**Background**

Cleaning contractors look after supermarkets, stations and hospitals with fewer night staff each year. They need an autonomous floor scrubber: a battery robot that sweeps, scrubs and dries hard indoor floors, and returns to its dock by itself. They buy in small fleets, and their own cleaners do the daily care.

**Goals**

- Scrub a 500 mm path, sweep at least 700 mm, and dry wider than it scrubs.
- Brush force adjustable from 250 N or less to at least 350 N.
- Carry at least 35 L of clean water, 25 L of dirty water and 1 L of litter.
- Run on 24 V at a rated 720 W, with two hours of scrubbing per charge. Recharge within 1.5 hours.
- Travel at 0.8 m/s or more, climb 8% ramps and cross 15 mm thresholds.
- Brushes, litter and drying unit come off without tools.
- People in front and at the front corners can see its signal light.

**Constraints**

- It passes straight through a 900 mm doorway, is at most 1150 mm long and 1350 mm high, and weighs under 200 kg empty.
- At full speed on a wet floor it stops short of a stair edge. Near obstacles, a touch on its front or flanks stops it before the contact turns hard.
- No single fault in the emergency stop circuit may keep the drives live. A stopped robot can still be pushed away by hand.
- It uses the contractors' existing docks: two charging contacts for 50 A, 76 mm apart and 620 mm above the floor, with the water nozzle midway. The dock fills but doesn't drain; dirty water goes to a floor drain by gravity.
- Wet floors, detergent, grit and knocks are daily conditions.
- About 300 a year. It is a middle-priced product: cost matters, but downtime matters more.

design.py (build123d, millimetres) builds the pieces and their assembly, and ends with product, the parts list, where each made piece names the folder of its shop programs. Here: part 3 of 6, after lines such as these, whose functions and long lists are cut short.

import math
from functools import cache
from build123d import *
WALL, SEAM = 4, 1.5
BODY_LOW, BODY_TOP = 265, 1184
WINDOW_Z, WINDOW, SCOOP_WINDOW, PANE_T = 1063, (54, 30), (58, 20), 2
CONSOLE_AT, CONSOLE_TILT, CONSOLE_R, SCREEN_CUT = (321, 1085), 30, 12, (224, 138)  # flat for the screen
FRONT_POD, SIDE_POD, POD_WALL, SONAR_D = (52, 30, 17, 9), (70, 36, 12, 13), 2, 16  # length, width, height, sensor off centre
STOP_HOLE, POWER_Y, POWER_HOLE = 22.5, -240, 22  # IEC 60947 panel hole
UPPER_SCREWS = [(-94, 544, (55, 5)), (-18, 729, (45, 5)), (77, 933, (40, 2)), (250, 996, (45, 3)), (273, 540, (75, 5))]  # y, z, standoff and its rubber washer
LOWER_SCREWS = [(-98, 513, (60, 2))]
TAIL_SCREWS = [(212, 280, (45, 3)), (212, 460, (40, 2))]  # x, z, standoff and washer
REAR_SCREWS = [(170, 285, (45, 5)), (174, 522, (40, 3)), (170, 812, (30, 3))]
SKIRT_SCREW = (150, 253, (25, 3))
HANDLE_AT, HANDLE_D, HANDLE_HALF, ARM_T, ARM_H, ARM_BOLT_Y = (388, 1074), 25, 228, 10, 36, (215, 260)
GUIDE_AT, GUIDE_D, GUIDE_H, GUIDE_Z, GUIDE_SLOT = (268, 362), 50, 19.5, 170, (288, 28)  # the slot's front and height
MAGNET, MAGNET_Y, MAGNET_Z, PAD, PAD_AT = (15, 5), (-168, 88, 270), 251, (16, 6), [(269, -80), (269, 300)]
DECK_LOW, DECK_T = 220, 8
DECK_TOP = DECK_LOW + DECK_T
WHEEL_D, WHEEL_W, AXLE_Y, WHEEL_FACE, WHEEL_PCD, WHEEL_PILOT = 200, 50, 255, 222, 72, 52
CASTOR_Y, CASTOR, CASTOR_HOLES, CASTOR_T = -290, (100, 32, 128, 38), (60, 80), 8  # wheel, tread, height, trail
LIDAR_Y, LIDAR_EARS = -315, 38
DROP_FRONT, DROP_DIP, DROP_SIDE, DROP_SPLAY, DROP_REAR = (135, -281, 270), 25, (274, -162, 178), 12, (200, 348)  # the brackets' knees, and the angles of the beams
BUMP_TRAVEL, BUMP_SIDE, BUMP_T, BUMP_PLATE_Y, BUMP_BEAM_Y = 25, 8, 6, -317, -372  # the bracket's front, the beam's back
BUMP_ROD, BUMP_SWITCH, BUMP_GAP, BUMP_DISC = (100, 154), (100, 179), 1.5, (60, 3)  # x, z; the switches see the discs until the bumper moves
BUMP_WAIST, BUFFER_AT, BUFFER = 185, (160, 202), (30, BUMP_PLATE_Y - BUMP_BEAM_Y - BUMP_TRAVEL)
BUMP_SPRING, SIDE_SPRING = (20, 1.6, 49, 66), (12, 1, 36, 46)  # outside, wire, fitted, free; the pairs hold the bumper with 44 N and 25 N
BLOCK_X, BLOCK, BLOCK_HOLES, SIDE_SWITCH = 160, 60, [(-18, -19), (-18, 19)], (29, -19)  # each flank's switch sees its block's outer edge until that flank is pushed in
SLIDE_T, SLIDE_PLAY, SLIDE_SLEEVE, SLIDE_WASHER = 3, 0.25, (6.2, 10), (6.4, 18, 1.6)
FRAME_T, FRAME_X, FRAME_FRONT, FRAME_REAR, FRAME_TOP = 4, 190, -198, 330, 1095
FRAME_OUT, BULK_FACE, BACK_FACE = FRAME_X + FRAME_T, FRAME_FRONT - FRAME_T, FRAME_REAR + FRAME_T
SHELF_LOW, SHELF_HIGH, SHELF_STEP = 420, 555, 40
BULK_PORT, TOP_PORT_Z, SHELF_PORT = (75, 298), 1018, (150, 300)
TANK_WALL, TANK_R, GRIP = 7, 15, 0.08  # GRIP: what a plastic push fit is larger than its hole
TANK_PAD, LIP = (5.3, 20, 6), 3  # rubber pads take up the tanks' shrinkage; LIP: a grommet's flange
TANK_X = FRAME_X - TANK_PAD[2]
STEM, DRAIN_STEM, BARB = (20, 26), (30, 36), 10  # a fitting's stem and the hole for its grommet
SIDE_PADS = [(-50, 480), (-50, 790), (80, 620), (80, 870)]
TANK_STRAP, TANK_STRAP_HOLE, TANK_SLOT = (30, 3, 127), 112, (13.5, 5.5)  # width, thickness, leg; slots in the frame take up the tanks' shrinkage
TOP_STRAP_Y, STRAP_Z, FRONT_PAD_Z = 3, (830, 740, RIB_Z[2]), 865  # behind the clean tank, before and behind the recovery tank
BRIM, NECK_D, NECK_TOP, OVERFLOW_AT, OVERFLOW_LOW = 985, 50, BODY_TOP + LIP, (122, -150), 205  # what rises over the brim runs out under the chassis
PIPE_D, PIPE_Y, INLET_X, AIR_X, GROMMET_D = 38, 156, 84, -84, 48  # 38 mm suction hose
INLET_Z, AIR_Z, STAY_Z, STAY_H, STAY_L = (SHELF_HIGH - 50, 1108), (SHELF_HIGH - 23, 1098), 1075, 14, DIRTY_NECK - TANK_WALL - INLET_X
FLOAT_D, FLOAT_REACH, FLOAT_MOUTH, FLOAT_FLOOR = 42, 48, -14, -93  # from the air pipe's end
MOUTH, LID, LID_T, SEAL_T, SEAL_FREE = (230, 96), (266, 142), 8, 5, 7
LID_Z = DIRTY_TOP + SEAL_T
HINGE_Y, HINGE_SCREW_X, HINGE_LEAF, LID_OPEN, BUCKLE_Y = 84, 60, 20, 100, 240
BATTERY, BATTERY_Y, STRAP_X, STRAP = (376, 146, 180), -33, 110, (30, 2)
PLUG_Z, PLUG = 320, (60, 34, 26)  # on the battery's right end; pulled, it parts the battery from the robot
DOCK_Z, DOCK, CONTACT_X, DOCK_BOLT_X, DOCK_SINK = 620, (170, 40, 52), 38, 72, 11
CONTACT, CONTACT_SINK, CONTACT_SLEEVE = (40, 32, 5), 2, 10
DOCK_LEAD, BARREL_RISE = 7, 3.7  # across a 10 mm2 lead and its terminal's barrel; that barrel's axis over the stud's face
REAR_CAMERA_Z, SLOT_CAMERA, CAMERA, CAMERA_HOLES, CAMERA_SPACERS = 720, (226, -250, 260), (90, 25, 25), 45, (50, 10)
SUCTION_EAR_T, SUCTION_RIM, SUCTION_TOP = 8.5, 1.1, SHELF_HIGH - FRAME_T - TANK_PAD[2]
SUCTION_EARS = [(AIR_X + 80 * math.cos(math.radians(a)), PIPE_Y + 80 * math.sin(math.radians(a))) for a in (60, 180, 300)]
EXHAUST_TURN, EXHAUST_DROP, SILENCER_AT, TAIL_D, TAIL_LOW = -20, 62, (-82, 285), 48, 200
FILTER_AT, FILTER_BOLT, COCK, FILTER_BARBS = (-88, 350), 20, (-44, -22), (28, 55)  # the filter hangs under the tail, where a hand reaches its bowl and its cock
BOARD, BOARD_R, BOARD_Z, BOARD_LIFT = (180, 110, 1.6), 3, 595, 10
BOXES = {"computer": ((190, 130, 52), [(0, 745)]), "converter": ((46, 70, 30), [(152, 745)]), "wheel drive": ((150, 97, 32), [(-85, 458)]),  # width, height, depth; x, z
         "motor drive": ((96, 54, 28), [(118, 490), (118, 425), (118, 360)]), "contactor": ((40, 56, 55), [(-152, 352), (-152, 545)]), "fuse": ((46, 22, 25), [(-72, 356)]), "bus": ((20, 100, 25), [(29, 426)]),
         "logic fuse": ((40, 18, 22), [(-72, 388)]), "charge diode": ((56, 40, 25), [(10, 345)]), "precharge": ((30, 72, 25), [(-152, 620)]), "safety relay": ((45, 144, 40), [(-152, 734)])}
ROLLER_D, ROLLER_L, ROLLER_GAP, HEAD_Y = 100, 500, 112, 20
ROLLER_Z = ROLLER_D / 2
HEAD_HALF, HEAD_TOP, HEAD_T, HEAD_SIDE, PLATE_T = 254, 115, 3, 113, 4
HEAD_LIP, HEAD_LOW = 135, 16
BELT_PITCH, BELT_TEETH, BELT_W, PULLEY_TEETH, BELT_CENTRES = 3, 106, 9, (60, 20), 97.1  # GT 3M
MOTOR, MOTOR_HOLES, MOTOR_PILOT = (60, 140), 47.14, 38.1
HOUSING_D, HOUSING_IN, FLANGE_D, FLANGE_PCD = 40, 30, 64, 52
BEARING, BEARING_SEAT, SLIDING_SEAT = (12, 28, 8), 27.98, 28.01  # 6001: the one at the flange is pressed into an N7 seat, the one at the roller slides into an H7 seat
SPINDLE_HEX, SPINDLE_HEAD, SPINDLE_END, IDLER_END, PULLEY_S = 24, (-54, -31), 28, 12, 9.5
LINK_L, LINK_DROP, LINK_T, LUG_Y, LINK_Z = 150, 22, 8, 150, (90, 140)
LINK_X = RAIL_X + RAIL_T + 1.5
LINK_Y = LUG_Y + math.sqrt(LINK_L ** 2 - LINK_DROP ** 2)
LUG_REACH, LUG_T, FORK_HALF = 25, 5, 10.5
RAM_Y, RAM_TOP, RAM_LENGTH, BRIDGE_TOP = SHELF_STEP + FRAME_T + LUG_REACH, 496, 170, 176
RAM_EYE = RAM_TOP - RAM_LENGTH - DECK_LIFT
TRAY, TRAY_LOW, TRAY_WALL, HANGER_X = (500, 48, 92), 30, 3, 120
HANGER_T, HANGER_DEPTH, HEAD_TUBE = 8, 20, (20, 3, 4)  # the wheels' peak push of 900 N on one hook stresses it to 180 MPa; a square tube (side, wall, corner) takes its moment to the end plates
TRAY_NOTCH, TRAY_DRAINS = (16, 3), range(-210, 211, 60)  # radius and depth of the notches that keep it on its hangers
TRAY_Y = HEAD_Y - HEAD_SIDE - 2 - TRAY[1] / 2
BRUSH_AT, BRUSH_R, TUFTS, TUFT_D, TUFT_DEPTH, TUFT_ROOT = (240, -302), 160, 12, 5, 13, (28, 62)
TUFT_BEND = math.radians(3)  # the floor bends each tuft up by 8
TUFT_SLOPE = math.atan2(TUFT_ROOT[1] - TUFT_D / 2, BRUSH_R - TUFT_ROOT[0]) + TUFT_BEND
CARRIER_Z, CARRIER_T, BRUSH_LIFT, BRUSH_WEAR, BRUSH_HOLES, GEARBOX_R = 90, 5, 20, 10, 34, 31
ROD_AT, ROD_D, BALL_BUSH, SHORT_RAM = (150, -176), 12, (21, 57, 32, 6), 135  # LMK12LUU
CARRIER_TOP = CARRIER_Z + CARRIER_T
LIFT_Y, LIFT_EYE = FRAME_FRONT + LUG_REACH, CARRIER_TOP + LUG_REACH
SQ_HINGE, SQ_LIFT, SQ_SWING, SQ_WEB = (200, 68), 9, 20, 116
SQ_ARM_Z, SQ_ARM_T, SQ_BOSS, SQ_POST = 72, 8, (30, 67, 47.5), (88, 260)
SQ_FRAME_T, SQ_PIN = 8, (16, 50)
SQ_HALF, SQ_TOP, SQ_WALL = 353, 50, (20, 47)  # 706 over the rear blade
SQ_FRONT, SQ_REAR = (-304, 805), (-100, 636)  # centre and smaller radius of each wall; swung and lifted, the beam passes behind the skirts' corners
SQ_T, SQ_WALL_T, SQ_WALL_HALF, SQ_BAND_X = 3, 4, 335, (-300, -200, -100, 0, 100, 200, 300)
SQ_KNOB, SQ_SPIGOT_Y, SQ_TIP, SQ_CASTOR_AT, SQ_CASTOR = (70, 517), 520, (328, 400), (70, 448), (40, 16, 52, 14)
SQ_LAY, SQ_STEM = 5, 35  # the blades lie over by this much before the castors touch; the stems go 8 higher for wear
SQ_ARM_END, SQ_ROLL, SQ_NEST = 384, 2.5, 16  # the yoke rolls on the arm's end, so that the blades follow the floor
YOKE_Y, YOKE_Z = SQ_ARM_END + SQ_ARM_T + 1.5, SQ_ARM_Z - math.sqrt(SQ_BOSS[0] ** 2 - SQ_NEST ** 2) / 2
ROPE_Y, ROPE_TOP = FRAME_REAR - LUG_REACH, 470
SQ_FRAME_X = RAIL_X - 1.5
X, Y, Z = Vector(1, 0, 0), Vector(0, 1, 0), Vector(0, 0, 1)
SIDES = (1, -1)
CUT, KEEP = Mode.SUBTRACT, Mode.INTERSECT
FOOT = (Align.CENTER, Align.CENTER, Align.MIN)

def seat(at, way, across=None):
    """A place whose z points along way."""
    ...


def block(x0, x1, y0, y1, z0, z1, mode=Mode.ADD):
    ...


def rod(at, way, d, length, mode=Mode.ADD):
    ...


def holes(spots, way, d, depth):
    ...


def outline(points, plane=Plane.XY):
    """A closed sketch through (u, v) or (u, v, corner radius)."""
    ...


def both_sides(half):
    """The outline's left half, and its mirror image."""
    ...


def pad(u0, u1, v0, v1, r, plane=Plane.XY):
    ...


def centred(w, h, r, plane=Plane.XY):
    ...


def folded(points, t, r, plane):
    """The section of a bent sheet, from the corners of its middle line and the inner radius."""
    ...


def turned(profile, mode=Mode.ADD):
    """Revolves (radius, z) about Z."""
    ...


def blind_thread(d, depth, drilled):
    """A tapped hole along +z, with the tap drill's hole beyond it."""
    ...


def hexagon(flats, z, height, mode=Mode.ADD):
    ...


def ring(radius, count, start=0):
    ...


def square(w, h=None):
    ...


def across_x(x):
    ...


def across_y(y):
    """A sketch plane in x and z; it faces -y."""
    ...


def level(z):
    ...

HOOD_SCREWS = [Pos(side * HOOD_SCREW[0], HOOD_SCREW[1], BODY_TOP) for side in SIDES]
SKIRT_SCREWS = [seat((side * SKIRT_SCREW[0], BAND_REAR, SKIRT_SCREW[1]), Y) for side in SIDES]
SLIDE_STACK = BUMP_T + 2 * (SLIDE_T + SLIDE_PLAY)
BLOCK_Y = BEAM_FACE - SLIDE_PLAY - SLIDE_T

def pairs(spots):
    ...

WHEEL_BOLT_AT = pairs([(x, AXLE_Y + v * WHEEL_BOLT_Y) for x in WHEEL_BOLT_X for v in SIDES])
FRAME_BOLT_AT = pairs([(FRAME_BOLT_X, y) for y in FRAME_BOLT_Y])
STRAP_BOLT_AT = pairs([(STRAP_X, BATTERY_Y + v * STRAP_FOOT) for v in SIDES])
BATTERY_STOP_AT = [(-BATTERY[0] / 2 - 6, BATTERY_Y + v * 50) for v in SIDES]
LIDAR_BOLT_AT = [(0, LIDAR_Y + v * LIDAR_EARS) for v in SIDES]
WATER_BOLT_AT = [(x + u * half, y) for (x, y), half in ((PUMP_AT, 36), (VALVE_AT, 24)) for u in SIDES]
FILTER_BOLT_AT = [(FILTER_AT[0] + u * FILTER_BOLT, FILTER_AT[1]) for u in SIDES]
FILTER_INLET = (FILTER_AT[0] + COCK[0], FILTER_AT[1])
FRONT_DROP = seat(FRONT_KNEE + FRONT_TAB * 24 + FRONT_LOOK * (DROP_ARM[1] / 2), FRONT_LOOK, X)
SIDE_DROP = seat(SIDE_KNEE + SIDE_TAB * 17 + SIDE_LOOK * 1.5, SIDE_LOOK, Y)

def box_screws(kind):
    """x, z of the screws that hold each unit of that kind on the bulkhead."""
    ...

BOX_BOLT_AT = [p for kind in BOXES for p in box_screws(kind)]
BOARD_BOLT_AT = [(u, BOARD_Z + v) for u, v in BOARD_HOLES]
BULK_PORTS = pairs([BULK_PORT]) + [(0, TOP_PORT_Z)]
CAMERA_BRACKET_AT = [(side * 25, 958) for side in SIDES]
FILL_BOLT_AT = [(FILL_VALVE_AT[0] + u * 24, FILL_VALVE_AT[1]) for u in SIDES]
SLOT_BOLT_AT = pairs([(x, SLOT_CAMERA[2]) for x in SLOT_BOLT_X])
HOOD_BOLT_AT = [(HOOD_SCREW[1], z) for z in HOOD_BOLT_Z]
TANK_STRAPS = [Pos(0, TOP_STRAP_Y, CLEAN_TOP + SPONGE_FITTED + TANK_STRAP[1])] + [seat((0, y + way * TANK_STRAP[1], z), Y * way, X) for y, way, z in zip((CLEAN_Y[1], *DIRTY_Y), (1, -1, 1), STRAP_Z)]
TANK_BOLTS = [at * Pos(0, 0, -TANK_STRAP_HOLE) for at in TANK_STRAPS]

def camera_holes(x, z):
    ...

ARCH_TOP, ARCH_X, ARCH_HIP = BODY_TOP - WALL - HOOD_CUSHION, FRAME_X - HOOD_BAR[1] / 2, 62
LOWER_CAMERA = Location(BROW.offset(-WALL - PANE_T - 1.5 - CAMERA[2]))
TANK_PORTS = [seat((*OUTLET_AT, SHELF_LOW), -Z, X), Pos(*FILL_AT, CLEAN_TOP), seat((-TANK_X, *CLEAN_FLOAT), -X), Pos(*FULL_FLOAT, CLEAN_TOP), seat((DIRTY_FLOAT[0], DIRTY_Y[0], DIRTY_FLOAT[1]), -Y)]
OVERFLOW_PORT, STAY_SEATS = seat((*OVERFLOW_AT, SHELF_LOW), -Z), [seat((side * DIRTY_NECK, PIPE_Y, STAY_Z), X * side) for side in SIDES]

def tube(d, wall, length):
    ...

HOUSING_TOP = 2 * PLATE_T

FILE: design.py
def make_tray_hanger():
    """In y and z: a hook on the housing's lip and tube, from which the tray is lifted a little and slid out to the right."""
    low = TRAY_LOW + TRAY_NOTCH[1] - TRAY_NOTCH[0] + math.sqrt(TRAY_NOTCH[0] ** 2 - (HANGER_T / 2) ** 2)
    front, rear, top, face = TRAY_Y - TRAY[1] / 2 - 0.5, TRAY_Y + TRAY[1] / 2 + 0.5, TRAY_LOW + TRAY[2] + TRAY_NOTCH[1] + 1, HEAD_Y - HEAD_SIDE
    heel, crown, nose = face + HEAD_T + HEAD_TUBE[0], top + HANGER_DEPTH + 2, front - HANGER_DEPTH
    with BuildPart() as hanger:
        extrude(outline([(face, HEAD_LIP), (heel, HEAD_LIP), (heel, crown, 6), (nose, crown, 14), (nose, 90, 60), (front - 10, TRAY_LOW - 6, 12), (rear + 6, TRAY_LOW - 6, 4), (rear + 6, TRAY_LOW + 10), (rear, TRAY_LOW + 10),
                         (rear, low, 3), (front, low, 3), (front, top, 4), (face, top)], level(-HANGER_T / 2)), amount=HANGER_T)
    return hanger.part


def actuator_case(length, stroke):
    """The rear pin lies along y at the origin, the rod points to +z, the motor lies at -x."""
    with BuildPart() as case:
        extrude(pad(-60, 22, -22, 22, 22, level(14)), amount=30)
        block(-10, 10, -10, 10, 0, 14)
        rod((0, -10, 0), Y, 20, 20)
        rod((0, 0, 44), Z, 33, length - 62)
        rod((-38, 0, 44), Z, 34, 58)
        holes([(0, -10, 0)], Y, 6.1, 20)
        holes([(0, 0, 44)], Z, 26, stroke + 10)
        holes([(0, 0, 44)], Z, 20.1, length)
    return case.part


def actuator_rod(length):
    with BuildPart() as ram:
        turned([(0, 44), (12.9, 44), (12.9, 54), (10, 54), (10, length + 8), (8, length + 10), (0, length + 10)])
        holes([(0, -10, length)], Y, 6.1, 20)
    return ram.part


# ================================================================ Side brushes
def make_brush_carrier():
    (x, y), r = BRUSH_AT, GEARBOX_R + 1
    relief = [(HANGER_X - 50, -156, 20), (HANGER_X - 25, -170, 20), (HANGER_X + 10, -170, 6), (HANGER_X + 20, -160, 10)]  # the tray's hooks pass
    with BuildPart() as carrier:
        extrude(outline(both_sides(relief + [(x - 40, -160, 20), (x + r, -230, 30), (x + r, y - r, r), (x - r, y - r, r), (x - r, -252, 30), (50, -204, 30)])), amount=CARRIER_T)
        holes(pairs([BRUSH_AT]), Z, 22, CARRIER_T)
        holes(pairs([(x + u, y + v) for u, v in square(BRUSH_HOLES)]), Z, 5.5, CARRIER_T)
        holes(pairs([ROD_AT]), Z, 6.6, CARRIER_T)
    return carrier.part


ROD_L = DECK_LOW - BALL_BUSH[3] + BALL_BUSH[1] - CARRIER_TOP + BRUSH_WEAR + 3  # the stop washers only catch the carrier when the actuator is unpinned
BUMP_ROD_L = BUMP_PLATE_Y - BALL_BUSH[3] + BALL_BUSH[1] - BUMP_BEAM_Y


def tapped_rod(length):
    with BuildPart() as shaft:
        rod((0, 0, 0), Z, ROD_D - 0.02, length)
        chamfer(shaft.edges().filter_by(GeomType.CIRCLE), 0.5)
        for end in (Pos(), seat((0, 0, length), -Z)):
            with Locations(end):
                add(blind_thread(6, 13, 17), mode=CUT)
    return shaft.part


def make_guide_rod():
    return tapped_rod(ROD_L)


def make_bumper_rod():
    return tapped_rod(BUMP_ROD_L)


def make_ball_bush():
    d, length, flange, t = BALL_BUSH
    with BuildPart() as bush:
        extrude(centred(flange, flange, 4), amount=t)
        rod((0, 0, 0), -Z, d, length - t)
        holes([(0, 0, t)], -Z, ROD_D + 0.02, length)
        holes(ring(16, 4, 45), Z, 4.5, t)
    return bush.part


def make_brush_motor_case():
    with BuildPart() as case:
        extrude(outline(both_sides([(GEARBOX_R, -GEARBOX_R, GEARBOX_R), (GEARBOX_R, GEARBOX_R, 12)])), amount=42)
        rod((0, 30, 26), Y, 48, 100)
        rod((0, 0, 0), -Z, 21, 4)
        holes([(0, 0, -4)], Z, 10.1, 40)
        holes([(0, 0, 14)], Z, 44, 14)
        holes(square(BRUSH_HOLES), Z, 5, 10)
    return case.part


HUB_LOW, HUB_TOP, HUB_WASHER = 54, 87, (4.3, 20, 1.25)  # the hub is drawn up to the end of the shaft's flat


def make_brush_motor_shaft():
    with BuildPart() as shaft:
        turned([(0, 35), (5, 35), (5, 27.8), (21, 27.8), (21, 14.2), (5, 14.2), (5, -30), (0, -30)])  # with its worm wheel
        block(4, 6, -5, 5, -30, -8, CUT)
        holes([(0, 0, -30)], Z, 4, 12)
    return shaft.part


def tuft_places():
    out = lambda u, v: Vector(u * math.cos(TUFT_SLOPE), v * math.cos(TUFT_SLOPE), -math.sin(TUFT_SLOPE))
    return [seat((u * TUFT_ROOT[0], v * TUFT_ROOT[0], TUFT_ROOT[1]), out(u, v), (-v, u, 0)) for u, v in ring(1, TUFTS, 15)]


def hub_radius(z):
    """The cone that the tufts stand on."""
    return TUFT_ROOT[0] + (z - TUFT_ROOT[1]) * math.tan(TUFT_SLOPE)


HUB_PROFILE = [(5, HUB_LOW), (hub_radius(HUB_LOW), HUB_LOW), (hub_radius(70), 70), (hub_radius(70), 74), (13, 74), (13, HUB_TOP), (5.5, HUB_TOP), (5, HUB_TOP - 0.5)]


def make_brush_hub():
    with BuildPart() as hub:
        turned(HUB_PROFILE)
        block(4.05, 8, -4, 4, HUB_LOW, HUB_TOP)  # the bore's flat, which carries the torque
        with Locations(*tuft_places()):
            turned_hole = revolve(outline([(0, 2), (TUFT_D / 2, 2), (TUFT_D / 2, -TUFT_DEPTH), (0, -TUFT_DEPTH - 1.5)], Plane.XZ), Axis.Z, mode=Mode.PRIVATE)
            add(turned_hole, mode=CUT)
    return hub.part


def make_bristle_tuft():
    """As the floor bends it."""
    radius = math.hypot(BRUSH_R - TUFT_ROOT[0], TUFT_ROOT[1] - TUFT_D / 2) / (2 * math.sin(TUFT_BEND))
    with BuildPart() as tuft:
        rod((0, 0, 0), -Z, TUFT_D - 0.1, TUFT_DEPTH)
        revolve(tuft.faces().sort_by(Axis.Z)[-1], Axis((0, radius, 0), -X), math.degrees(2 * TUFT_BEND))
    return tuft.part


# ================================================================ Squeegee
def make_lift_frame():
    y, z = SQ_HINGE
    t = SQ_FRAME_T
    x, web = SQ_FRAME_X - t / 2, SQ_WEB + t / 2
    with BuildPart() as frame:
        extrude(folded([(-x, z - 14), (-x, web), (x, web), (x, z - 14)], t, 10, across_y(y)), amount=22, both=True)
        extrude(outline([(y - 22, web + t), (y - 22, z - 14, 10), (y + 22, z - 14, 10), (y + 22, web + t)], Plane.YZ), amount=120, both=True, mode=KEEP)
        extrude(outline(both_sides([(x - 18, y + 22), (x, SQ_POST[1] + 20, 14), (18, ROPE_Y + 14, 12)]), level(SQ_WEB)), amount=t)
        holes([(-120, y, z)], X, 8, 240)
        holes([(0, y, SQ_WEB)] + pairs([(*SQ_POST, SQ_WEB)]), Z, 12, t)
        holes([(0, ROPE_Y, SQ_WEB)], Z, 6, t)
    return frame.part


def make_swing_arm():
    y, swing = SQ_HINGE[0], math.radians(SQ_SWING)
    half = SQ_POST[0] * math.cos(swing) - (SQ_POST[1] - y) * math.sin(swing) - SQ_PIN[0] / 2  # its edges meet the stop posts
    with BuildPart() as arm:
        extrude(outline(both_sides([(24, y - 28, 15), (half, y + 40, 20), (half, 330, 30), (28, SQ_ARM_END)])), amount=SQ_ARM_T)
        holes([(0, y)], Z, SQ_BOSS[0] + 0.3, SQ_ARM_T)
        holes([(0, SQ_POST[1])], Z, 8, SQ_ARM_T)
        extrude(pad(-24, 24, 285, 340, 20), amount=SQ_ARM_T, mode=CUT)
    return arm.part


def make_arm_head():
    """In x and z, about the yoke's pin. Its two wings stop the yoke's roll."""
    roll, top = math.radians(SQ_ROLL), SQ_ARM_Z + SQ_ARM_T - YOKE_Z
    wing = lambda x: (SQ_ARM_Z - YOKE_Z) / math.cos(roll) - x * math.tan(roll)
    with BuildPart() as head:
        extrude(outline(both_sides([(28, top), (28, wing(28)), (55, wing(55), 2), (55, -3, 4), (16, -15, 8)])), amount=SQ_ARM_T)
        holes([(0, 0)], Z, 12, SQ_ARM_T)
    return head.part


def make_squeegee_yoke():
    """It carries the castors and the beam; its boss is welded into the slot."""
    x, rear = SQ_KNOB[0], SQ_KNOB[1] + 16
    with BuildPart() as yoke:
        extrude(outline(both_sides([(36, YOKE_Y), (36, SQ_ARM_END - 2, 3), (x, SQ_ARM_END - 2, 15), (x + 22, 405, 20), (x + 22, rear, 12), (x - 22, rear, 12), (x - 22, SQ_SPIGOT_Y - 28, 20)])), amount=SQ_ARM_T)
        block(-SQ_NEST / 2, SQ_NEST / 2, SQ_ARM_END, YOKE_Y + SQ_BOSS[2] + 0.5, 0, SQ_ARM_T, CUT)
        holes(pairs([SQ_KNOB, SQ_CASTOR_AT]), Z, 9, SQ_ARM_T)
    return yoke.part


BOSS_BORE = SQ_PIN[0] + 2
BOSS_PROFILE = [(BOSS_BORE / 2, 0), (SQ_BOSS[0] / 2 - 0.5, 0), (SQ_BOSS[0] / 2, 0.5), (SQ_BOSS[0] / 2, SQ_BOSS[2] - 0.5), (SQ_BOSS[0] / 2 - 0.5, SQ_BOSS[2]), (BOSS_BORE / 2, SQ_BOSS[2])]


def make_swing_boss():
    with BuildPart() as boss:
        turned(BOSS_PROFILE)
    return boss.part


def arc_angle(wall, x):
    """How far round a squeegee wall its point at x lies."""
    return math.asin(x / wall[1])


def on_arc(wall, grow, angle, z=0):
    return Vector((wall[1] + grow) * math.sin(angle), wall[0] + (wall[1] + grow) * math.cos(angle), z)


# Each rolled strip: its wall, where it lies beyond that wall's radius, thickness, bottom, top, half width, holes
SQ_STRIPS = {"front wall": (SQ_FRONT, 0, SQ_WALL_T, *SQ_WALL, SQ_WALL_HALF, 4), "front blade": (SQ_FRONT, -3, 3, 0, SQ_WALL[1], SQ_WALL_HALF + 8, 6), "front band": (SQ_FRONT, -5, 2, 24, 44, SQ_WALL_HALF, 5),
             "rear wall": (SQ_REAR, 0, SQ_WALL_T, *SQ_WALL, SQ_WALL_HALF, 4), "rear blade": (SQ_REAR, SQ_WALL_T, 4, 0, SQ_WALL[1], SQ_HALF - 4, 6), "rear band": (SQ_REAR, SQ_WALL_T + 4, 2, 24, 44, SQ_WALL_HALF, 5)}
SQ_SCREW_Z, SQ_NOTCH_X, SQ_BAND_R = 34, range(-250, 251, 100), 0.5  # the bands are strip with rolled edges of that radius


def band_screws(wall, grow, way):
    return [seat(on_arc(wall, grow, a, SQ_SCREW_Z), (way * math.sin(a), way * math.cos(a), 0), Z) for a in (arc_angle(wall, x) for x in SQ_BAND_X)]


def rolled_strip(name):
    wall, grow, t, low, high, half, hole = SQ_STRIPS[name]
    a = arc_angle(wall, half)
    with BuildPart() as strip:
        with BuildSketch(level(low)):
            with BuildLine():
                for g in (grow, grow + t):
                    ThreePointArc(on_arc(wall, g, -a), on_arc(wall, g, 0), on_arc(wall, g, a))
                for end in (a, -a):
                    Line(on_arc(wall, grow, end), on_arc(wall, grow + t, end))
            make_face()
        extrude(amount=high - low)
        if name.endswith("band"):
            fillet(strip.edges().filter_by(GeomType.CIRCLE), SQ_BAND_R)
        with Locations(*band_screws(wall, grow, 1)):
            Cylinder(hole / 2, 20, mode=CUT)
        if name == "front blade":  # notches let the water in
            with Locations(*[Location(on_arc(wall, grow, b), (0, 0, -math.degrees(b))) for b in (arc_angle(wall, x) for x in SQ_NOTCH_X)]):
                Box(8, 20, 12, mode=CUT)
    return strip.part


def make_front_wall():
    return rolled_strip("front wall")


def make_front_blade():
    return rolled_strip("front blade")


def make_front_band():
    return rolled_strip("front band")


def make_rear_wall():
    return rolled_strip("rear wall")


def make_rear_blade():
    return rolled_strip("rear blade")


def make_rear_band():
    return rolled_strip("rear band")


def make_squeegee_top():
    front, rear = arc_angle(SQ_FRONT, SQ_TIP[0] - 26), arc_angle(SQ_REAR, SQ_WALL_HALF)
    x, y = SQ_TIP
    with BuildPart() as top:
        with BuildSketch():
            with BuildLine():
                ThreePointArc(*[on_arc(SQ_FRONT, -5, k * front) for k in (-1, 0, 1)])
                ThreePointArc(*[on_arc(SQ_REAR, SQ_WALL_T + 6, k * rear) for k in (-1, 0, 1)])
                for side in SIDES:
                    FilletPolyline(on_arc(SQ_FRONT, -5, side * front), (side * (x - 14), y - 14), (side * (x + 14), y - 14), on_arc(SQ_REAR, SQ_WALL_T + 6, side * rear), radius=10)
            make_face()
        extrude(amount=SQ_T)
        holes([(0, SQ_SPIGOT_Y)], Z, 31, SQ_T)
        holes(pairs([SQ_TIP]), Z, 8.4, SQ_T)
    return top.part


def make_squeegee_spigot():
    return tube(PIPE_D, 1.5, 50)


POST_H = SQ_ARM_Z - SQ_TOP


def make_squeegee_post():
    with BuildPart() as post:
        turned([(4, 0), (10, 0), (10, POST_H), (4, POST_H)])
    return post.part


def make_blade_castor_stem():
    with BuildPart() as stem:
        turned([(0, SQ_STEM), (4, SQ_STEM), (4, 0), (13, 0), (13, -3.1), (3, -3.1), (3, -6.5), (5, -6.5), (4, -8), (0, -8)])
    return stem.part


def make_star_knob():
    with BuildPart() as knob:
        rod((0, 0, 12), Z, 48, 12)
        holes([(*p, 12) for p in ring(28, 5)], Z, 22, 12)
        rod((0, 0, 0), Z, 18, 12)
        rod((0, 0, 0), -Z, 8, 20)
    return knob.part


def make_lidar():
    with BuildPart() as lidar:
        extrude(centred(60, 60, 8), amount=18)
        extrude(centred(20, 2 * LIDAR_EARS + 14, 6), amount=3)
        turned([(0, 18), (26, 18), (26, 34), (28, 34), (28, 48, 4), (0, 48)])
        holes([(0, v * LIDAR_EARS) for v in SIDES], Z, 4.5, 3)
    return lidar.part


def make_depth_camera():
    with BuildPart() as camera:
        extrude(centred(*CAMERA[:2], 12), amount=CAMERA[2])
        holes([(x, 0, CAMERA[2]) for x in (-20, -7, 7, 20)], -Z, 8, 1)
        holes(camera_holes(0, 0), Z, 3, 8)
    return camera.part


def make_ultrasonic_sensor():
    """Bedded in silicone in its pod."""
    with BuildPart() as sensor:
        turned([(0, -0.5), (6, -0.5), (6.5, 0), (SONAR_D / 2 - 0.05, 0), (SONAR_D / 2 - 0.05, -34), (0, -34)])
    return sensor.part


def barrel(d, length):
    """A threaded sensor, with its face at the origin looking along +z."""
    with BuildPart() as sensor:
        rod((0, 0, 0), -Z, d, length)
    return sensor.part


def make_stop_button():
    with BuildPart() as button:
        turned([(0, 23), (12, 22.5), (19, 20, 3), (19, 13), (10, 12), (10, 6), (15, 6), (15, 0), (11, 0), (11, -18), (0, -18)])
    return button.part


def make_stop_contacts():
    with BuildPart() as contacts:
        rod((0, 0, -WALL), -Z, 30, 14)
        block(-15, 15, -20, 20, -WALL - 14, -WALL - 44)
        holes([(0, 0)], -Z, 22, 19)
    return contacts.part


def make_power_button():
    with BuildPart() as button:
        turned([(0, 1.2), (9, 1.2), (9, 2.2), (13, 2.2), (14.5, 0.1), (POWER_HOLE / 2, 0.1), (POWER_HOLE / 2, -30), (0, -30)])
    return button.part


def make_charger_socket():
    """With its cap on."""
    with BuildPart() as socket:
        turned([(0, 9), (14, 9, 2), (14, 3), (15, 3), (15, 0.1), (POWER_HOLE / 2, 0.1), (POWER_HOLE / 2, -30), (0, -30)])
    return socket.part


def make_touch_screen():
    with BuildPart() as screen:
        extrude(centred(SCREEN_CUT[0] + 16, SCREEN_CUT[1] + 16, 8, level(0.1)), amount=3)
        extrude(centred(217, 136, 1, level(3.1)), amount=-0.4, mode=CUT)
        extrude(centred(SCREEN_CUT[0] - 6, SCREEN_CUT[1] - 22, 5, level(0.1).shift_origin((0, -4, 0.1))), amount=-16)
    return screen.part

def socket_spots(kind):
    """A row along the unit's longer side."""
    w, h, _ = BOXES[kind][0]
    count = int(max(w, h) / 18)
    return [(s, 8 - h / 2) if w > h else (0, s) for s in (18 * k - 9 * (count - 1) for k in range(count))]


def electronics_box(kind):
    """A cased unit with two ears, cooling fins and a row of sockets."""
    (w, h, d), ((x, z), *_) = BOXES[kind]
    with BuildPart() as box:
        extrude(centred(w + 26, h, 3), amount=3)
        extrude(centred(w, h, 3), amount=d)
        if w > 90:
            with Locations((0, 18, d)), GridLocations(12, 0, int(w / 12) - 1, 1):
                Box(6, h, 12, mode=CUT)
        with Locations(*[(u, v, d) for u, v in socket_spots(kind)]):
            Box(13, 11, 8)
        holes([(u - x, v - z) for u, v in box_screws(kind) if abs(v - z) < h / 2], Z, 4.5, 3)
    return box.part


def make_battery():
    """Nothing stands out of its sides, so it slides out from under its straps."""
    w, d, h = BATTERY
    with BuildPart() as battery:
        block(-w / 2, w / 2, -d / 2, d / 2, 0, h)
        fillet(battery.edges().filter_by(Axis.X), 4)
        extrude(centred(PLUG[0] - 12, PLUG[1] - 12, 4, Plane((-w / 2, 0, PLUG_Z - DECK_TOP), Y, X)), amount=16, mode=CUT)
    return battery.part


def make_battery_plug():
    w, h, d = PLUG
    with BuildPart() as plug:
        extrude(centred(w, h, 5), amount=d)
        extrude(centred(w - 12, h - 12, 4), amount=-15)
        extrude(pad(-w / 2 + 4, w / 2 - 4, d - 8, d + 26, 8, Plane.XZ), amount=4, both=True)
        extrude(pad(-w / 2 + 10, w / 2 - 10, d, d + 20, 4, Plane.XZ), amount=4, both=True, mode=CUT)
    return plug.part


EXHAUST, CUFF = Y.rotate(Axis.Z, EXHAUST_TURN), (27, 47)


def make_suction_motor():
    """Its inlet faces up at the origin, the exhaust points to the rear."""
    mouth = Vector(SILENCER_AT[0] - AIR_X, SILENCER_AT[1] - PIPE_Y, -EXHAUST_DROP) - EXHAUST * CUFF[0]
    with BuildPart() as motor:
        turned([(PIPE_D / 2 + 1.5, SUCTION_RIM), (32, SUCTION_RIM), (32, -8), (70, -8, 6), (70, -95, 8), (45, -95), (45, -172, 6), (0, -172), (0, -30), (PIPE_D / 2 + 1.5, -30)])
        for x, y in SUCTION_EARS:
            extrude(pad(60, 89, -9, 9, 6, Plane((0, 0, -SUCTION_EAR_T), (x - AIR_X, y - PIPE_Y), Z)), amount=SUCTION_EAR_T)
            extrude(pad(60, 70, -9, 9, 0, Plane((0, 0, -20), (x - AIR_X, y - PIPE_Y), Z)), amount=12)
            holes([(x - AIR_X, y - PIPE_Y)], -Z, 6, SUCTION_EAR_T)
        rod(mouth, -EXHAUST, PIPE_D, 75)
        holes([mouth], -EXHAUST, PIPE_D - 4, 60)
    return motor.part


def make_silencer():
    """Its rubber elbow stretches over the exhaust, and its tail leads the wet air out under the chassis."""
    r, bore, tail = TAIL_D / 2, PIPE_D - 4, TAIL_LOW - SUCTION_TOP + EXHAUST_DROP
    with BuildPart() as silencer:
        turned([(0, r), (r, r, r - 6), (r, -33), (38, -40), (38, -140), (r, -148), (r, tail), (0, tail)])
        rod((0, 0, 0), -Y, TAIL_D - 2, CUFF[1])
        holes([(0, 0, tail)], Z, bore + 4, 8 - tail)
        holes([(0, 0, 0)], -Y, bore, CUFF[0])
        holes([(0, -CUFF[0], 0)], -Y, PIPE_D - 1.4, CUFF[1] - CUFF[0])
    return silencer.part


def footed(half):
    """The foot of a pump or valve, with two holes."""
    extrude(centred(2 * half + 14, 24, 5), amount=3)
    holes([(side * half, 0) for side in SIDES], Z, 4.5, 3)


def make_water_pump():
    with BuildPart() as pump:
        footed(36)
        extrude(centred(56, 44, 8, level(3).shift_origin((0, -40, 3))), amount=58)
        block(-20, 20, -20, 20, 3, 20)
        rod((0, -20, 34), Y, 52, 85)
        rod((-44, -42, 40), X, BARB, 88)
    return pump.part


FILTER_OUTLET = X.rotate(Axis.Z, -45)


def make_fine_filter():
    """It hangs by its head, and its bowl screws off downward. The cock before it runs, shuts, or drains the tank through its spout."""
    x, z = COCK
    with BuildPart() as housing:
        extrude(centred(60, 44, 10), amount=-38)
        turned([(0, -38), (22, -38), (20, -92, 8), (0, -92)])
        rod((0, 0, z), -X, 26, 13 - x)
        rod((x, 0, z - 28), Z, BARB, FILTER_BARBS[0] + 28 - z)
        rod((0, 0, z), FILTER_OUTLET, BARB, FILTER_BARBS[1])
        holes([(x, 13, z)], -Y, 8.1, 8)
        holes(pairs([(FILTER_BOLT, 0)]), -Z, 6, 11)
    return housing.part


def make_cock_handle():
    with BuildPart() as handle:
        rod((0, 0, 5), Z, 8, 19)
        extrude(centred(38, 10, 4, level(24)), amount=10)
    return handle.part


def make_solenoid_valve():
    with BuildPart() as valve:
        footed(24)
        block(-14, 14, -14, 14, 3, 26)
        rod((0, -30, 15), Y, BARB, 60)
        rod((0, 0, 26), Z, 28, 32)
    return valve.part


def grommet(bore, hole, t, squeeze=0.0):
    """Its flange lies on z = 0, and a barb catches behind a wall of t. A sealing one is drawn free: each face gives by squeeze."""
    r, out = bore / 2 - squeeze, hole / 2 + squeeze
    with BuildPart() as part:
        turned([(r, LIP), (hole / 2 + 4, LIP), (hole / 2 + 4, 0), (out, 0), (out, -t - 0.5), (hole / 2 + 1.2, -t - 0.5), (hole / 2 - 1, -t - 4), (r, -t - 4)])
    return part.part


def tank_grommet(stem, hole):
    """Squeezed by a sixth of its wall."""
    return grommet(stem, hole, TANK_WALL, (hole - stem) / 20)


def stem(d):
    """The profile of a stem that goes through a tank's grommet; a bead keeps it in."""
    end = -LIP - TANK_WALL - 4
    return [(d / 2 - 1, end - 3), (d / 2 + 0.5, end - 0.5), (d / 2, end), (d / 2, 0)]


def fitting(d, barb, length, flange):
    """A tank connector; its hose goes on along +z."""
    r = barb / 2
    with BuildPart() as part:
        turned([(r - 2, stem(d)[0][1]), *stem(d), (flange / 2, 0), (flange / 2, 5), (r, 5), (r, length - 6), (r + 0.6, length - 6), (r, length), (r - 2, length)])
    return part.part


def make_strainer():
    with BuildPart() as strainer:
        turned([(0, stem(STEM[0])[0][1]), *stem(STEM[0]), (20, 0), (20, 62, 8), (0, 62)])
        rod((0, 0, 40), -X, BARB, 36)
    return strainer.part


def make_vent_cap():
    """It closes the filler neck, through which water and detergent are poured in by hand."""
    r = NECK_D / 2 - 2
    with BuildPart() as cap:
        turned([(1.5, 2), (30, 2, 1), (30, 0), (r + 0.4, 0), (r + 0.4, -8), (r - 1, -12), (r - 4, -12), (r - 4, -1), (1.5, -1)])
        extrude(pad(-10, 10, 27, 42, 5), amount=2)  # pull tab
    return cap.part


def make_float_switch():
    with BuildPart() as switch:
        turned([(0, -60), (9, -60, 3), (9, -25), (4, -25), (4, stem(STEM[0])[0][1]), *stem(STEM[0]), (12, 0), (12, 5), (6, 5), (6, 14), (0, 14)])
    return switch.part


def make_inlet_elbow():
    with BuildPart() as elbow:
        for d, mode in ((PIPE_D + 6, Mode.ADD), (PIPE_D - 4, CUT)):
            rod((0, 0, -25), Z, d, 47, mode)
            rod((0, 0, 22), -X, d - 1, 38, mode)
            with Locations((0, 0, 22)):
                Sphere(d / 2 + 0.5, mode=mode)
        holes([(0, 0, 0)], -Z, PIPE_D + 0.1, 25)
    return elbow.part


def make_float_cage():
    """A return bend, cemented on the air pipe. Its mouth looks down into a cage, in which rising water lifts the ball against it."""
    bore, seat_r, r = PIPE_D / 2 - 2, PIPE_D / 2 + 0.05, FLOAT_D / 2 + 1
    basket = [(bore, 0), (bore + 4, 0), (bore + 4, -6), (r + 2, -10), (r + 2, FLOAT_FLOOR - 2), (0, FLOAT_FLOOR - 2), (0, FLOAT_FLOOR), (r, FLOAT_FLOOR), (r, FLOAT_MOUTH), (bore, FLOAT_MOUTH)]
    with BuildPart() as cage:
        with BuildSketch():
            Circle(bore + 4)
            Circle(bore, mode=CUT)
        revolve(axis=Axis((0, FLOAT_REACH / 2, 0), -X), revolution_arc=180)
        turned([(seat_r, -15), (seat_r + 3, -15), (seat_r + 3, 0), (seat_r, 0)])
        with Locations((0, FLOAT_REACH, 0)):
            add(revolve(outline(basket, Plane.XZ), Axis.Z, mode=Mode.PRIVATE))
            with Locations((0, 0, FLOAT_FLOOR)), PolarLocations(r, 8, 22.5):
                Box(5, 11, FLOAT_MOUTH - FLOAT_FLOOR - 4, align=FOOT, mode=CUT)
    return cage.part


def make_float_ball():
    with BuildPart() as ball:
        Sphere(FLOAT_D / 2)
    return ball.part


def make_pipe_stay():
    """A clip on a post, which holds a standpipe's top off the tank's wall."""
    with BuildPart() as stay:
        Cylinder(PIPE_D / 2 + 3, STAY_H)
        rod((0, 0, 0), X, STAY_H - 1, STAY_L)
        Cylinder(PIPE_D / 2, STAY_H, mode=CUT)
        block(-PIPE_D, 0, -13, 13, -STAY_H, STAY_H, CUT)
        holes([(STAY_L, 0, 0)], -X, 6, 12)
    return stay.part


def make_water_coupling():
    with BuildPart() as coupling:
        turned([(3.5, 14), (8, 14), (8, 4), (12, 4), (12, 0), (8, 0), (8, -DOCK[2] - 10), (BARB / 2, -DOCK[2] - 10), (BARB / 2, -DOCK[2] - 26), (3.5, -DOCK[2] - 26)])
    return coupling.part


# ================================================================ Standard parts
SOCKET = {3: 2.5, 4: 3, 5: 4, 6: 5, 8: 6}


@cache
def screw(standard, d, length):
    """ISO 4762 cap, ISO 7380 button, ISO 10642 countersunk or ISO 4026 set screw."""
    r, cap, dome = d / 2, {3: 2.75, 4: 3.5, 5: 4.25, 6: 5, 8: 6.5}[d], {6: 5.25}.get(d, 0.95 * d)
    head = {"ISO4762": [(r, 0), (cap, 0), (cap, 0.9 * d), (0.9 * cap, d), (0, d)], "ISO7380": [(r, 0), (dome, 0), (dome, 0.08 * d), (0.8 * dome, 0.33 * d), (0.41 * dome, 0.55 * d), (0, 0.55 * d)],
            "ISO10642": [(r, -0.62 * d), (1.12 * d, 0), (0, 0)], "ISO4026": [(r, 0), (0, 0)]}[standard]
    with BuildPart() as part:
        turned([(0, -length), (0.78 * r, -length), (r, 0.11 * d - length), *head])
        hexagon(SOCKET[d] if standard == "ISO4762" else SOCKET[d] * 0.8 if standard != "ISO4026" else r, head[-1][1], -0.45 * d, CUT)
    return part.part


SHOULDERS = {10: (8, 13, 16, 7), 16: (12, 18, 24, 11)}  # ISO 7379: thread and its length, head and its height


@cache
def shoulder_screw(d, length):
    m, threaded, head, high = SHOULDERS[d]
    tip, r = -length - threaded, d / 2 - 0.02
    with BuildPart() as part:
        turned([(0, tip), (m / 2 - 0.8, tip), (m / 2, tip + 1), (m / 2, -length), (r, -length), (r, 0), (head / 2, 0), (head / 2, high - 0.6), (head / 2 - 0.6, high), (0, high)])
        hexagon(d / 2, high, -0.4 * d, CUT)
    return part.part


def make_thumb_screw(length=8):
    with BuildPart() as part:
        turned([(0, -length), (2, -length), (2, 0), (4, 0), (4, 6), (8, 6), (8, 9.5, 0.5), (0, 9.5)])
    return part.part


def make_tapping_screw():
    with BuildPart() as part:
        turned([(0, -9.5), (0.4, -9.5), (1.95, -6.4), (1.95, 0), (3.7, 0), (3.7, 1.9), (2.45, 3.2), (0, 3.2)])
    return part.part


@cache
def nut(d, locking=False, thin=False):
    flats, height = ({8: (13, 4), 12: (18, 6), 16: (24, 8)} if thin else {5: (8, 4.7), 6: (10, 5.2), 8: (13, 6.8)})[d]
    with BuildPart() as part:
        hexagon(flats, 0, height)
        if locking:
            rod((0, 0, height), Z, 0.9 * flats, 0.3 * d)
        holes([(0, 0)], Z, d, 2 * height)
    return part.part


@cache
def washer(bore, outside, t):
    return tube(outside, (outside - bore) / 2, t)


@cache
def standoff(d, length):
    """Hexagon standoff with its stud at z = 0, tapped at the far end."""
    with BuildPart() as part:
        hexagon({3: 5.5, 4: 7}[d], 0, length)
        rod((0, 0, 0), -Z, d, 6)
        holes([(0, 0, length)], -Z, d, min(12, length - 3))
    return part.part


@cache
def flanged_bush(bore, length):
    """Polymer bush with a wall of 1; the flange lies on z = 0, the body below."""
    r = bore / 2
    with BuildPart() as part:
        turned([(r + 0.02, 1), (r + 4, 1), (r + 4, 0), (r + 1, 0), (r + 1, 1.5 - length), (r + 0.7, 1 - length), (r + 0.02, 1 - length)])
    return part.part


@cache
def insert(d):
    with BuildPart() as part:
        turned([(d / 2, 0), (d / 2 + 0.5, 0), (d / 2 + 0.5, -5), (d / 2, -5)])
    return part.part


def make_buckle_insert():
    """Closed at its foot, so that no air passes the thread."""
    with BuildPart() as part:
        turned([(4, 0), (5.5, 0), (5.5, -17), (0, -17), (0, -15), (4, -15)])
    return part.part


def clip(groove, outside, t, mouth):
    with BuildPart() as part:
        turned([(groove / 2, 0), (outside / 2, 0), (outside / 2, t), (groove / 2, t)])
        block(0, outside, -mouth / 2, mouth / 2, 0, t, CUT)
    return part.part


def make_clevis_pin():
    with BuildPart() as pin:
        turned([(0, 2), (5, 2), (5, 0), (2.98, 0), (2.98, -32.2), (2.5, -32.2), (2.5, -32.95), (2.98, -32.95), (2.98, -35), (2.5, -35.5), (0, -35.5)])
    return pin.part


def peg(d, length, edge=0.2):
    """A dowel, stud or magnet, standing on z = 0."""
    with BuildPart() as part:
        rod((0, 0, 0), Z, d, length)
        chamfer(part.edges().filter_by(GeomType.CIRCLE), edge)
    return part.part


def make_eye_bolt():
    with BuildPart() as bolt:
        rod((0, 0, -10), Z, 6, 10)
        rod((0, 0, 0), Z, 14, 4)
        with Locations(seat((0, 0, 12), X)):
            Torus(8, 2.5)
    return bolt.part


def bearing_ring(inner):
    bore, outside, width = BEARING
    return washer(bore, 17.1, width) if inner else washer(17.7, outside, width)


def make_rubber_buffer():
    with BuildPart() as buffer:
        turned([(0, -20), (4, -20), (4, 0), (BUFFER[0] / 2, 0), (BUFFER[0] / 2, BUFFER[1], 2), (0, BUFFER[1])])
    return buffer.part


def make_ring_terminal():
    with BuildPart() as terminal:
        extrude(pad(-5, 14, -5, 5, 4.5), amount=1)
        rod((11, 0, BARREL_RISE), X, DOCK_LEAD, 9)
        holes([(0, 0)], Z, 5.3, 1)
    return terminal.part


def make_rubber_pad():
    with BuildPart() as foot:
        turned([(0, 0), (PAD[0] / 2, 0), (0.42 * PAD[0], -PAD[1]), (0, -PAD[1])])
    return foot.part


# ================================================================ Places
def seats(spots, way, across=None):
    return [seat(at, way, across) for at in spots]


def at_height(spots, z, way=Z):
    return seats([(x, y, z) for x, y, *_ in spots], way, X)


def at_depth(spots, y, way):
    return seats([(x, y, z) for x, z, *_ in spots], way, X)


def outward(x, spots, sign=1):
    """Left ones first; their z points away from the middle."""
    return [seat((side * x, y, z), X * side * sign, Z) for side in SIDES for y, z, *_ in spots]


def upon(places, spots, z=0):
    return [at * Pos(u, v, z) for at in places for u, v in spots]


def raised(places, z):
    return [at * Pos(0, 0, z) for at in places]


def upright(x):
    return Location(across_x(x))


def lugs(y, z, foot):
    return [seat((x, y, z), X, -foot) for x in (FORK_HALF, -FORK_HALF - LUG_T)]


def fanned(places):
    """Set screws and the like, which lie along the places' x."""
    return [at * Rot(0, 90, 0) for at in places]


WHEELS = outward(WHEEL_FACE, [(AXLE_Y, WHEEL_D / 2)])
CASTOR_TOP = Pos(0, CASTOR_Y, CASTOR[2]) * Rot(0, 0, 90)
CASTOR_AXLE = (0, CASTOR_Y - CASTOR[3], CASTOR[0] / 2)
BUMP_RODS, BUMP_BUSHES = at_depth(pairs([BUMP_ROD]), BUMP_BEAM_Y, Y), at_depth(pairs([BUMP_ROD]), BUMP_PLATE_Y, -Y)
BUMP_BLOCKS = [seat((side * BLOCK_X, BLOCK_Y, BUMP_ROD[1]), -Y, X * side) for side in SIDES]
SLIDE_PLATES, SLIDE_SLEEVES = raised(BUMP_BLOCKS, -SLIDE_T) + raised(BUMP_BLOCKS, -SLIDE_STACK), upon(BUMP_BLOCKS, BLOCK_HOLES, -SLIDE_STACK)
SIDE_SPRINGS = outward(BLOCK_X - SIDE_SPRING[2] / 2, [(BUMP_BEAM_Y - BUMP_T / 2, BUMP_ROD[1])])
SIDE_SWITCH_AT = pairs([(BLOCK_X + SIDE_SWITCH[0], BUMP_ROD[1] + SIDE_SWITCH[1])])
BUMP_SWITCHES = at_depth(pairs([BUMP_SWITCH]), BUMP_BEAM_Y + BUMP_ROD_L - BUMP_GAP, Y) + at_depth(SIDE_SWITCH_AT, BLOCK_Y + BUMP_GAP, -Y)
FRONT_BRACKETS = [Pos(side * DROP_FRONT[0], 0, 0) for side in SIDES]
DROP_BRACKETS = [Pos(0, DROP_SIDE[1], 0) * Rot(0, 0, turn) for turn in (0, 180)]
DROPS = [at * FRONT_DROP for at in FRONT_BRACKETS] + [at * SIDE_DROP for at in DROP_BRACKETS] + at_height(pairs([DROP_REAR]), DECK_LOW, -Z)
GUIDES = at_height(pairs([GUIDE_AT]), GUIDE_Z + 0.25) + at_height(pairs([SQ_TIP]), SQ_TOP + 0.25)
# The rear roller is driven on the left, the front one on the right.
DRIVES = [seat((side * HEAD_HALF, HEAD_Y + side * ROLLER_GAP / 2, ROLLER_Z), X * side, Z) for side in SIDES]
IDLERS = upon(DRIVES, [(0, ROLLER_GAP)], PLATE_T)
MOTORS = upon(DRIVES, [(BELT_CENTRES, 0)])
BEARINGS = [at * Pos(0, 0, z) for z in (0, -HOUSING_IN) for at in DRIVES + IDLERS]
LINKS = [seat((x, LUG_Y, z), X, (0, LINK_Y - LUG_Y, LINK_DROP)) for x in (LINK_X, -LINK_X - LINK_T) for z in LINK_Z]
LINK_EYES = [eye for z in LINK_Z for eye in ((LUG_Y, z), (LINK_Y, z + LINK_DROP))]
# Deck, side brushes, squeegee: the place of each actuator's rear pin
RAMS = [seat((0, RAM_Y, RAM_TOP), -Z, -Y), seat((0, LIFT_Y, LIFT_EYE + SHORT_RAM + BRUSH_LIFT), -Z, -Y), seat((0, ROPE_Y, ROPE_TOP), -Z, Y)]
RAM_LUGS = lugs(RAM_Y, RAM_TOP, -Y) + lugs(LIFT_Y, RAMS[1].position.Z, -Y) + lugs(ROPE_Y, ROPE_TOP, Y) + lugs(LIFT_Y, LIFT_EYE, -Z)
RAM_PINS = [(RAM_Y, RAM_TOP), (RAM_Y, RAM_EYE)]
RAM_BOLTS = [(LIFT_Y, RAMS[1].position.Z), (ROPE_Y, ROPE_TOP), (LIFT_Y, LIFT_EYE)]
BRUSHES = at_height(pairs([BRUSH_AT]), 0)
HUBS = [BRUSHES[0] * Rot(0, 0, 180), BRUSHES[1]]  # their flats face inward
SPRING_Z = SQ_ARM_Z + SQ_ARM_T + 12
BLADE_CASTORS = [at * Rot(0, 0, -90) for at in at_height(pairs([SQ_CASTOR_AT]), SQ_LAY + SQ_CASTOR[2])]
BLADE_AXLES = [(x, y + SQ_CASTOR[3], SQ_LAY + SQ_CASTOR[0] / 2) for x, y in pairs([SQ_CASTOR_AT])]
SQ_BOSSES = [Pos(0, SQ_HINGE[0], SQ_BOSS[1]), seat((0, YOKE_Y, YOKE_Z), Y, X)]
HINGE_AT = (0, HINGE_Y, LID_Z + LID_T + 3.5)
HINGE_SCREWS = [upon([Pos(HINGE_AT)], pairs([(HINGE_SCREW_X, way * 12)]), -1.5) for way in (-1, 1)]
PIPES = [(INLET_X, PIPE_Y), (AIR_X, PIPE_Y)]
STAYS = [seat((*at, STAY_Z), Z, X * side) for at, side in zip(PIPES, SIDES)]
FLOAT_AT = Vector(AIR_X, PIPE_Y + FLOAT_REACH, AIR_Z[1] + FLOAT_FLOOR + FLOAT_D / 2)
COCK_PLACE = seat((*FILTER_INLET, DECK_LOW + COCK[1]), Y, X)
PLUG_PLACE = seat((-BATTERY[0] / 2, BATTERY_Y, PLUG_Z), -X, Y)
DOCK_FACE = BACK_FACE + DOCK[2]
CONTACTS, STUDS = at_depth(pairs([(CONTACT_X, DOCK_Z)]), DOCK_FACE - CONTACT_SINK, Y), seats(pairs([(CONTACT_X, BACK_FACE, DOCK_Z)]), -Y, -Z)
STUD_STACK = (1.2, 5.9, 6.9, 8.1)  # behind the large washer: nut, terminal, spring washer, nut
CAMERAS = at_depth([(0, WINDOW_Z)], BULK_FACE - CAMERA_SPACERS[0], -Y) + at_depth([(0, REAR_CAMERA_Z)], BACK_FACE + CAMERA_SPACERS[1], Y) + [seat(at, X * side, Y) for at, side in zip(pairs([SLOT_CAMERA]), SIDES)] + [LOWER_CAMERA]
CAMERA_EYES = camera_holes(0, 0)
SIDE_ROWS, BACK_ROWS = UPPER_SCREWS + LOWER_SCREWS, TAIL_SCREWS + REAR_SCREWS
STANDOFFS = list(zip(outward(FRAME_OUT, SIDE_ROWS) + at_depth(pairs(BACK_ROWS) + pairs([SKIRT_SCREW]), BACK_FACE, Y), [row[2] for row in 2 * SIDE_ROWS + 2 * BACK_ROWS + 2 * [SKIRT_SCREW]]))


STANDOFF_LENGTHS, CUSHIONS = (sorted({stack[k] for _, stack in STANDOFFS}) for k in (0, 1))
TANK_SEATS = outward(TANK_X, SIDE_PADS)
TANK_SCREWS = outward(FRAME_OUT, [(at.position.Y, at.position.Z) for at in TANK_BOLTS])
TANK_PADS = [TANK_STRAPS[0] * Pos(side * 90, 0, -TANK_STRAP[1]) * Rot(0, 0, 90) for side in SIDES] + at_depth([(0, FRONT_PAD_Z)], FRAME_FRONT, -Y)
HOOD_SEATS = raised(HOOD_SCREWS, ARCH_TOP - BODY_TOP)
FITTINGS = raised(TANK_PORTS, LIP)
CABLE_PORTS = at_depth(BULK_PORTS, BULK_FACE, -Y) + at_height(pairs([SHELF_PORT]), SHELF_HIGH)
SQ_PINS = [(0, SQ_HINGE[0])] + pairs([SQ_POST])


def standoffs(length):
    return [at for at, (long, _) in STANDOFFS if long == length]


def cushions(t):
    return [at * Pos(0, 0, long) for at, (long, thick) in STANDOFFS if thick == t]


def boxes(kind):
    return at_depth(BOXES[kind][1], BULK_FACE, -Y)


def behind(place, z):
    """The seats of a camera's two screws, z behind it."""
    return [at * Rot(180, 0, 0) for at in upon([place], CAMERA_EYES, -z)]


# Each kind of screw: standard, thread, length, and the seats of its heads
SCREWS = {
    "Wheel bolt": ("ISO4762", 8, 16, at_height(WHEEL_BOLT_AT, DECK_TOP)),
    "Stator screw": ("ISO4762", 8, 16, [at * Rot(180, 0, 0) for at in upon(WHEELS, ring(WHEEL_PCD / 2, 4, 45), -8)]),
    "Castor screw": ("ISO7380", 8, 12, at_height([(u, CASTOR_Y + v) for u, v in square(*CASTOR_HOLES)], CASTOR[2] - 3, -Z)),
    "Frame bolt": ("ISO7380", 8, 12, at_height(FRAME_BOLT_AT, DECK_TOP + FRAME_T)),
    "Strap screw": ("ISO4762", 6, 10, at_height(STRAP_BOLT_AT, DECK_TOP + 2)),
    "Battery stop screw": ("ISO4762", 6, 8, at_height(BATTERY_STOP_AT, DECK_TOP)),
    "Lidar screw": ("ISO7380", 4, 10, at_height(LIDAR_BOLT_AT, DECK_TOP + 3)),
    "Pump screw": ("ISO7380", 4, 10, at_height(WATER_BOLT_AT, DECK_TOP + 3)),
    "Filter screw": ("ISO4762", 6, 16, at_height(FILTER_BOLT_AT, DECK_TOP)),
    "Valve screw": ("ISO7380", 4, 8, at_depth(FILL_BOLT_AT, FRAME_REAR - 3, -Y)),
    "Unit screw": ("ISO7380", 4, 8, at_depth(BOX_BOLT_AT, BULK_FACE - 3, -Y) + at_depth(CAMERA_BRACKET_AT + SLOT_BOLT_AT, BULK_FACE - 2, -Y)),
    "Board screw": ("ISO7380", 3, 6, at_depth(BOARD_BOLT_AT, BULK_FACE - BOARD_LIFT - BOARD[2], -Y) + behind(CAMERAS[4], 2)),
    "Upper camera screw": ("ISO4762", 3, 60, behind(CAMERAS[0], CAMERA_SPACERS[0] + FRAME_T)),
    "Rear camera screw": ("ISO4762", 3, 20, behind(CAMERAS[1], CAMERA_SPACERS[1] + FRAME_T)),
    "Slot camera screw": ("ISO7380", 3, 6, behind(CAMERAS[2], 2) + behind(CAMERAS[3], 2)),
    "Dock screw": ("ISO4762", 4, 45, at_depth(pairs([(DOCK_BOLT_X, DOCK_Z)]), DOCK_FACE - DOCK_SINK, Y)),
    "Contact screw": ("ISO10642", 5, 70, raised(CONTACTS, CONTACT[2])),
    "Tank screw": ("ISO7380", 5, 8, raised(TANK_SCREWS, 1)),
    "Stay screw": ("ISO7380", 6, 16, raised(STAY_SEATS, 1.5)),
    "Arch screw": ("ISO7380", 5, 10, outward(FRAME_OUT, HOOD_BOLT_AT)),
    "Hood screw": ("ISO10642", 4, 12, HOOD_SCREWS),
    "Block screw": ("ISO4762", 6, 25, [at * Rot(180, 0, 0) for at in raised(SLIDE_SLEEVES, -SLIDE_WASHER[2])]),
    "Hinge screw": ("ISO7380", 4, 20, HINGE_SCREWS[0]),
    "Cover screw": ("ISO7380", 4, 10, HINGE_SCREWS[1]),
    "Handle bolt": ("ISO7380", 8, 25, outward(FRAME_OUT + ARM_T, [(y, HANDLE_AT[1]) for y in ARM_BOLT_Y])),
    "Handle set screw": ("ISO4026", 5, 5, at_height(pairs([(FRAME_OUT + ARM_T / 2, HANDLE_AT[0])]), HANDLE_AT[1] - HANDLE_D / 2 - 5, -Z)),
    "Skirt screw": ("ISO10642", 4, 12, SKIRT_SCREWS),
    "Actuator bolt": ("ISO4762", 6, 40, outward(FORK_HALF + LUG_T, RAM_BOLTS)[:3]),
    "Housing screw": ("ISO10642", 4, 8, upon(DRIVES + IDLERS, ring(FLANGE_PCD / 2, 4, 45), HOUSING_TOP)),
    "Roller motor screw": ("ISO4762", 5, 12, upon(MOTORS, square(MOTOR_HOLES), PLATE_T)),
    "Pulley set screw": ("ISO4026", 4, 6, fanned(upon(DRIVES, [(11, 0), (BELT_CENTRES + 9.5, 0)], PULLEY_S + BELT_W + 6.5))),
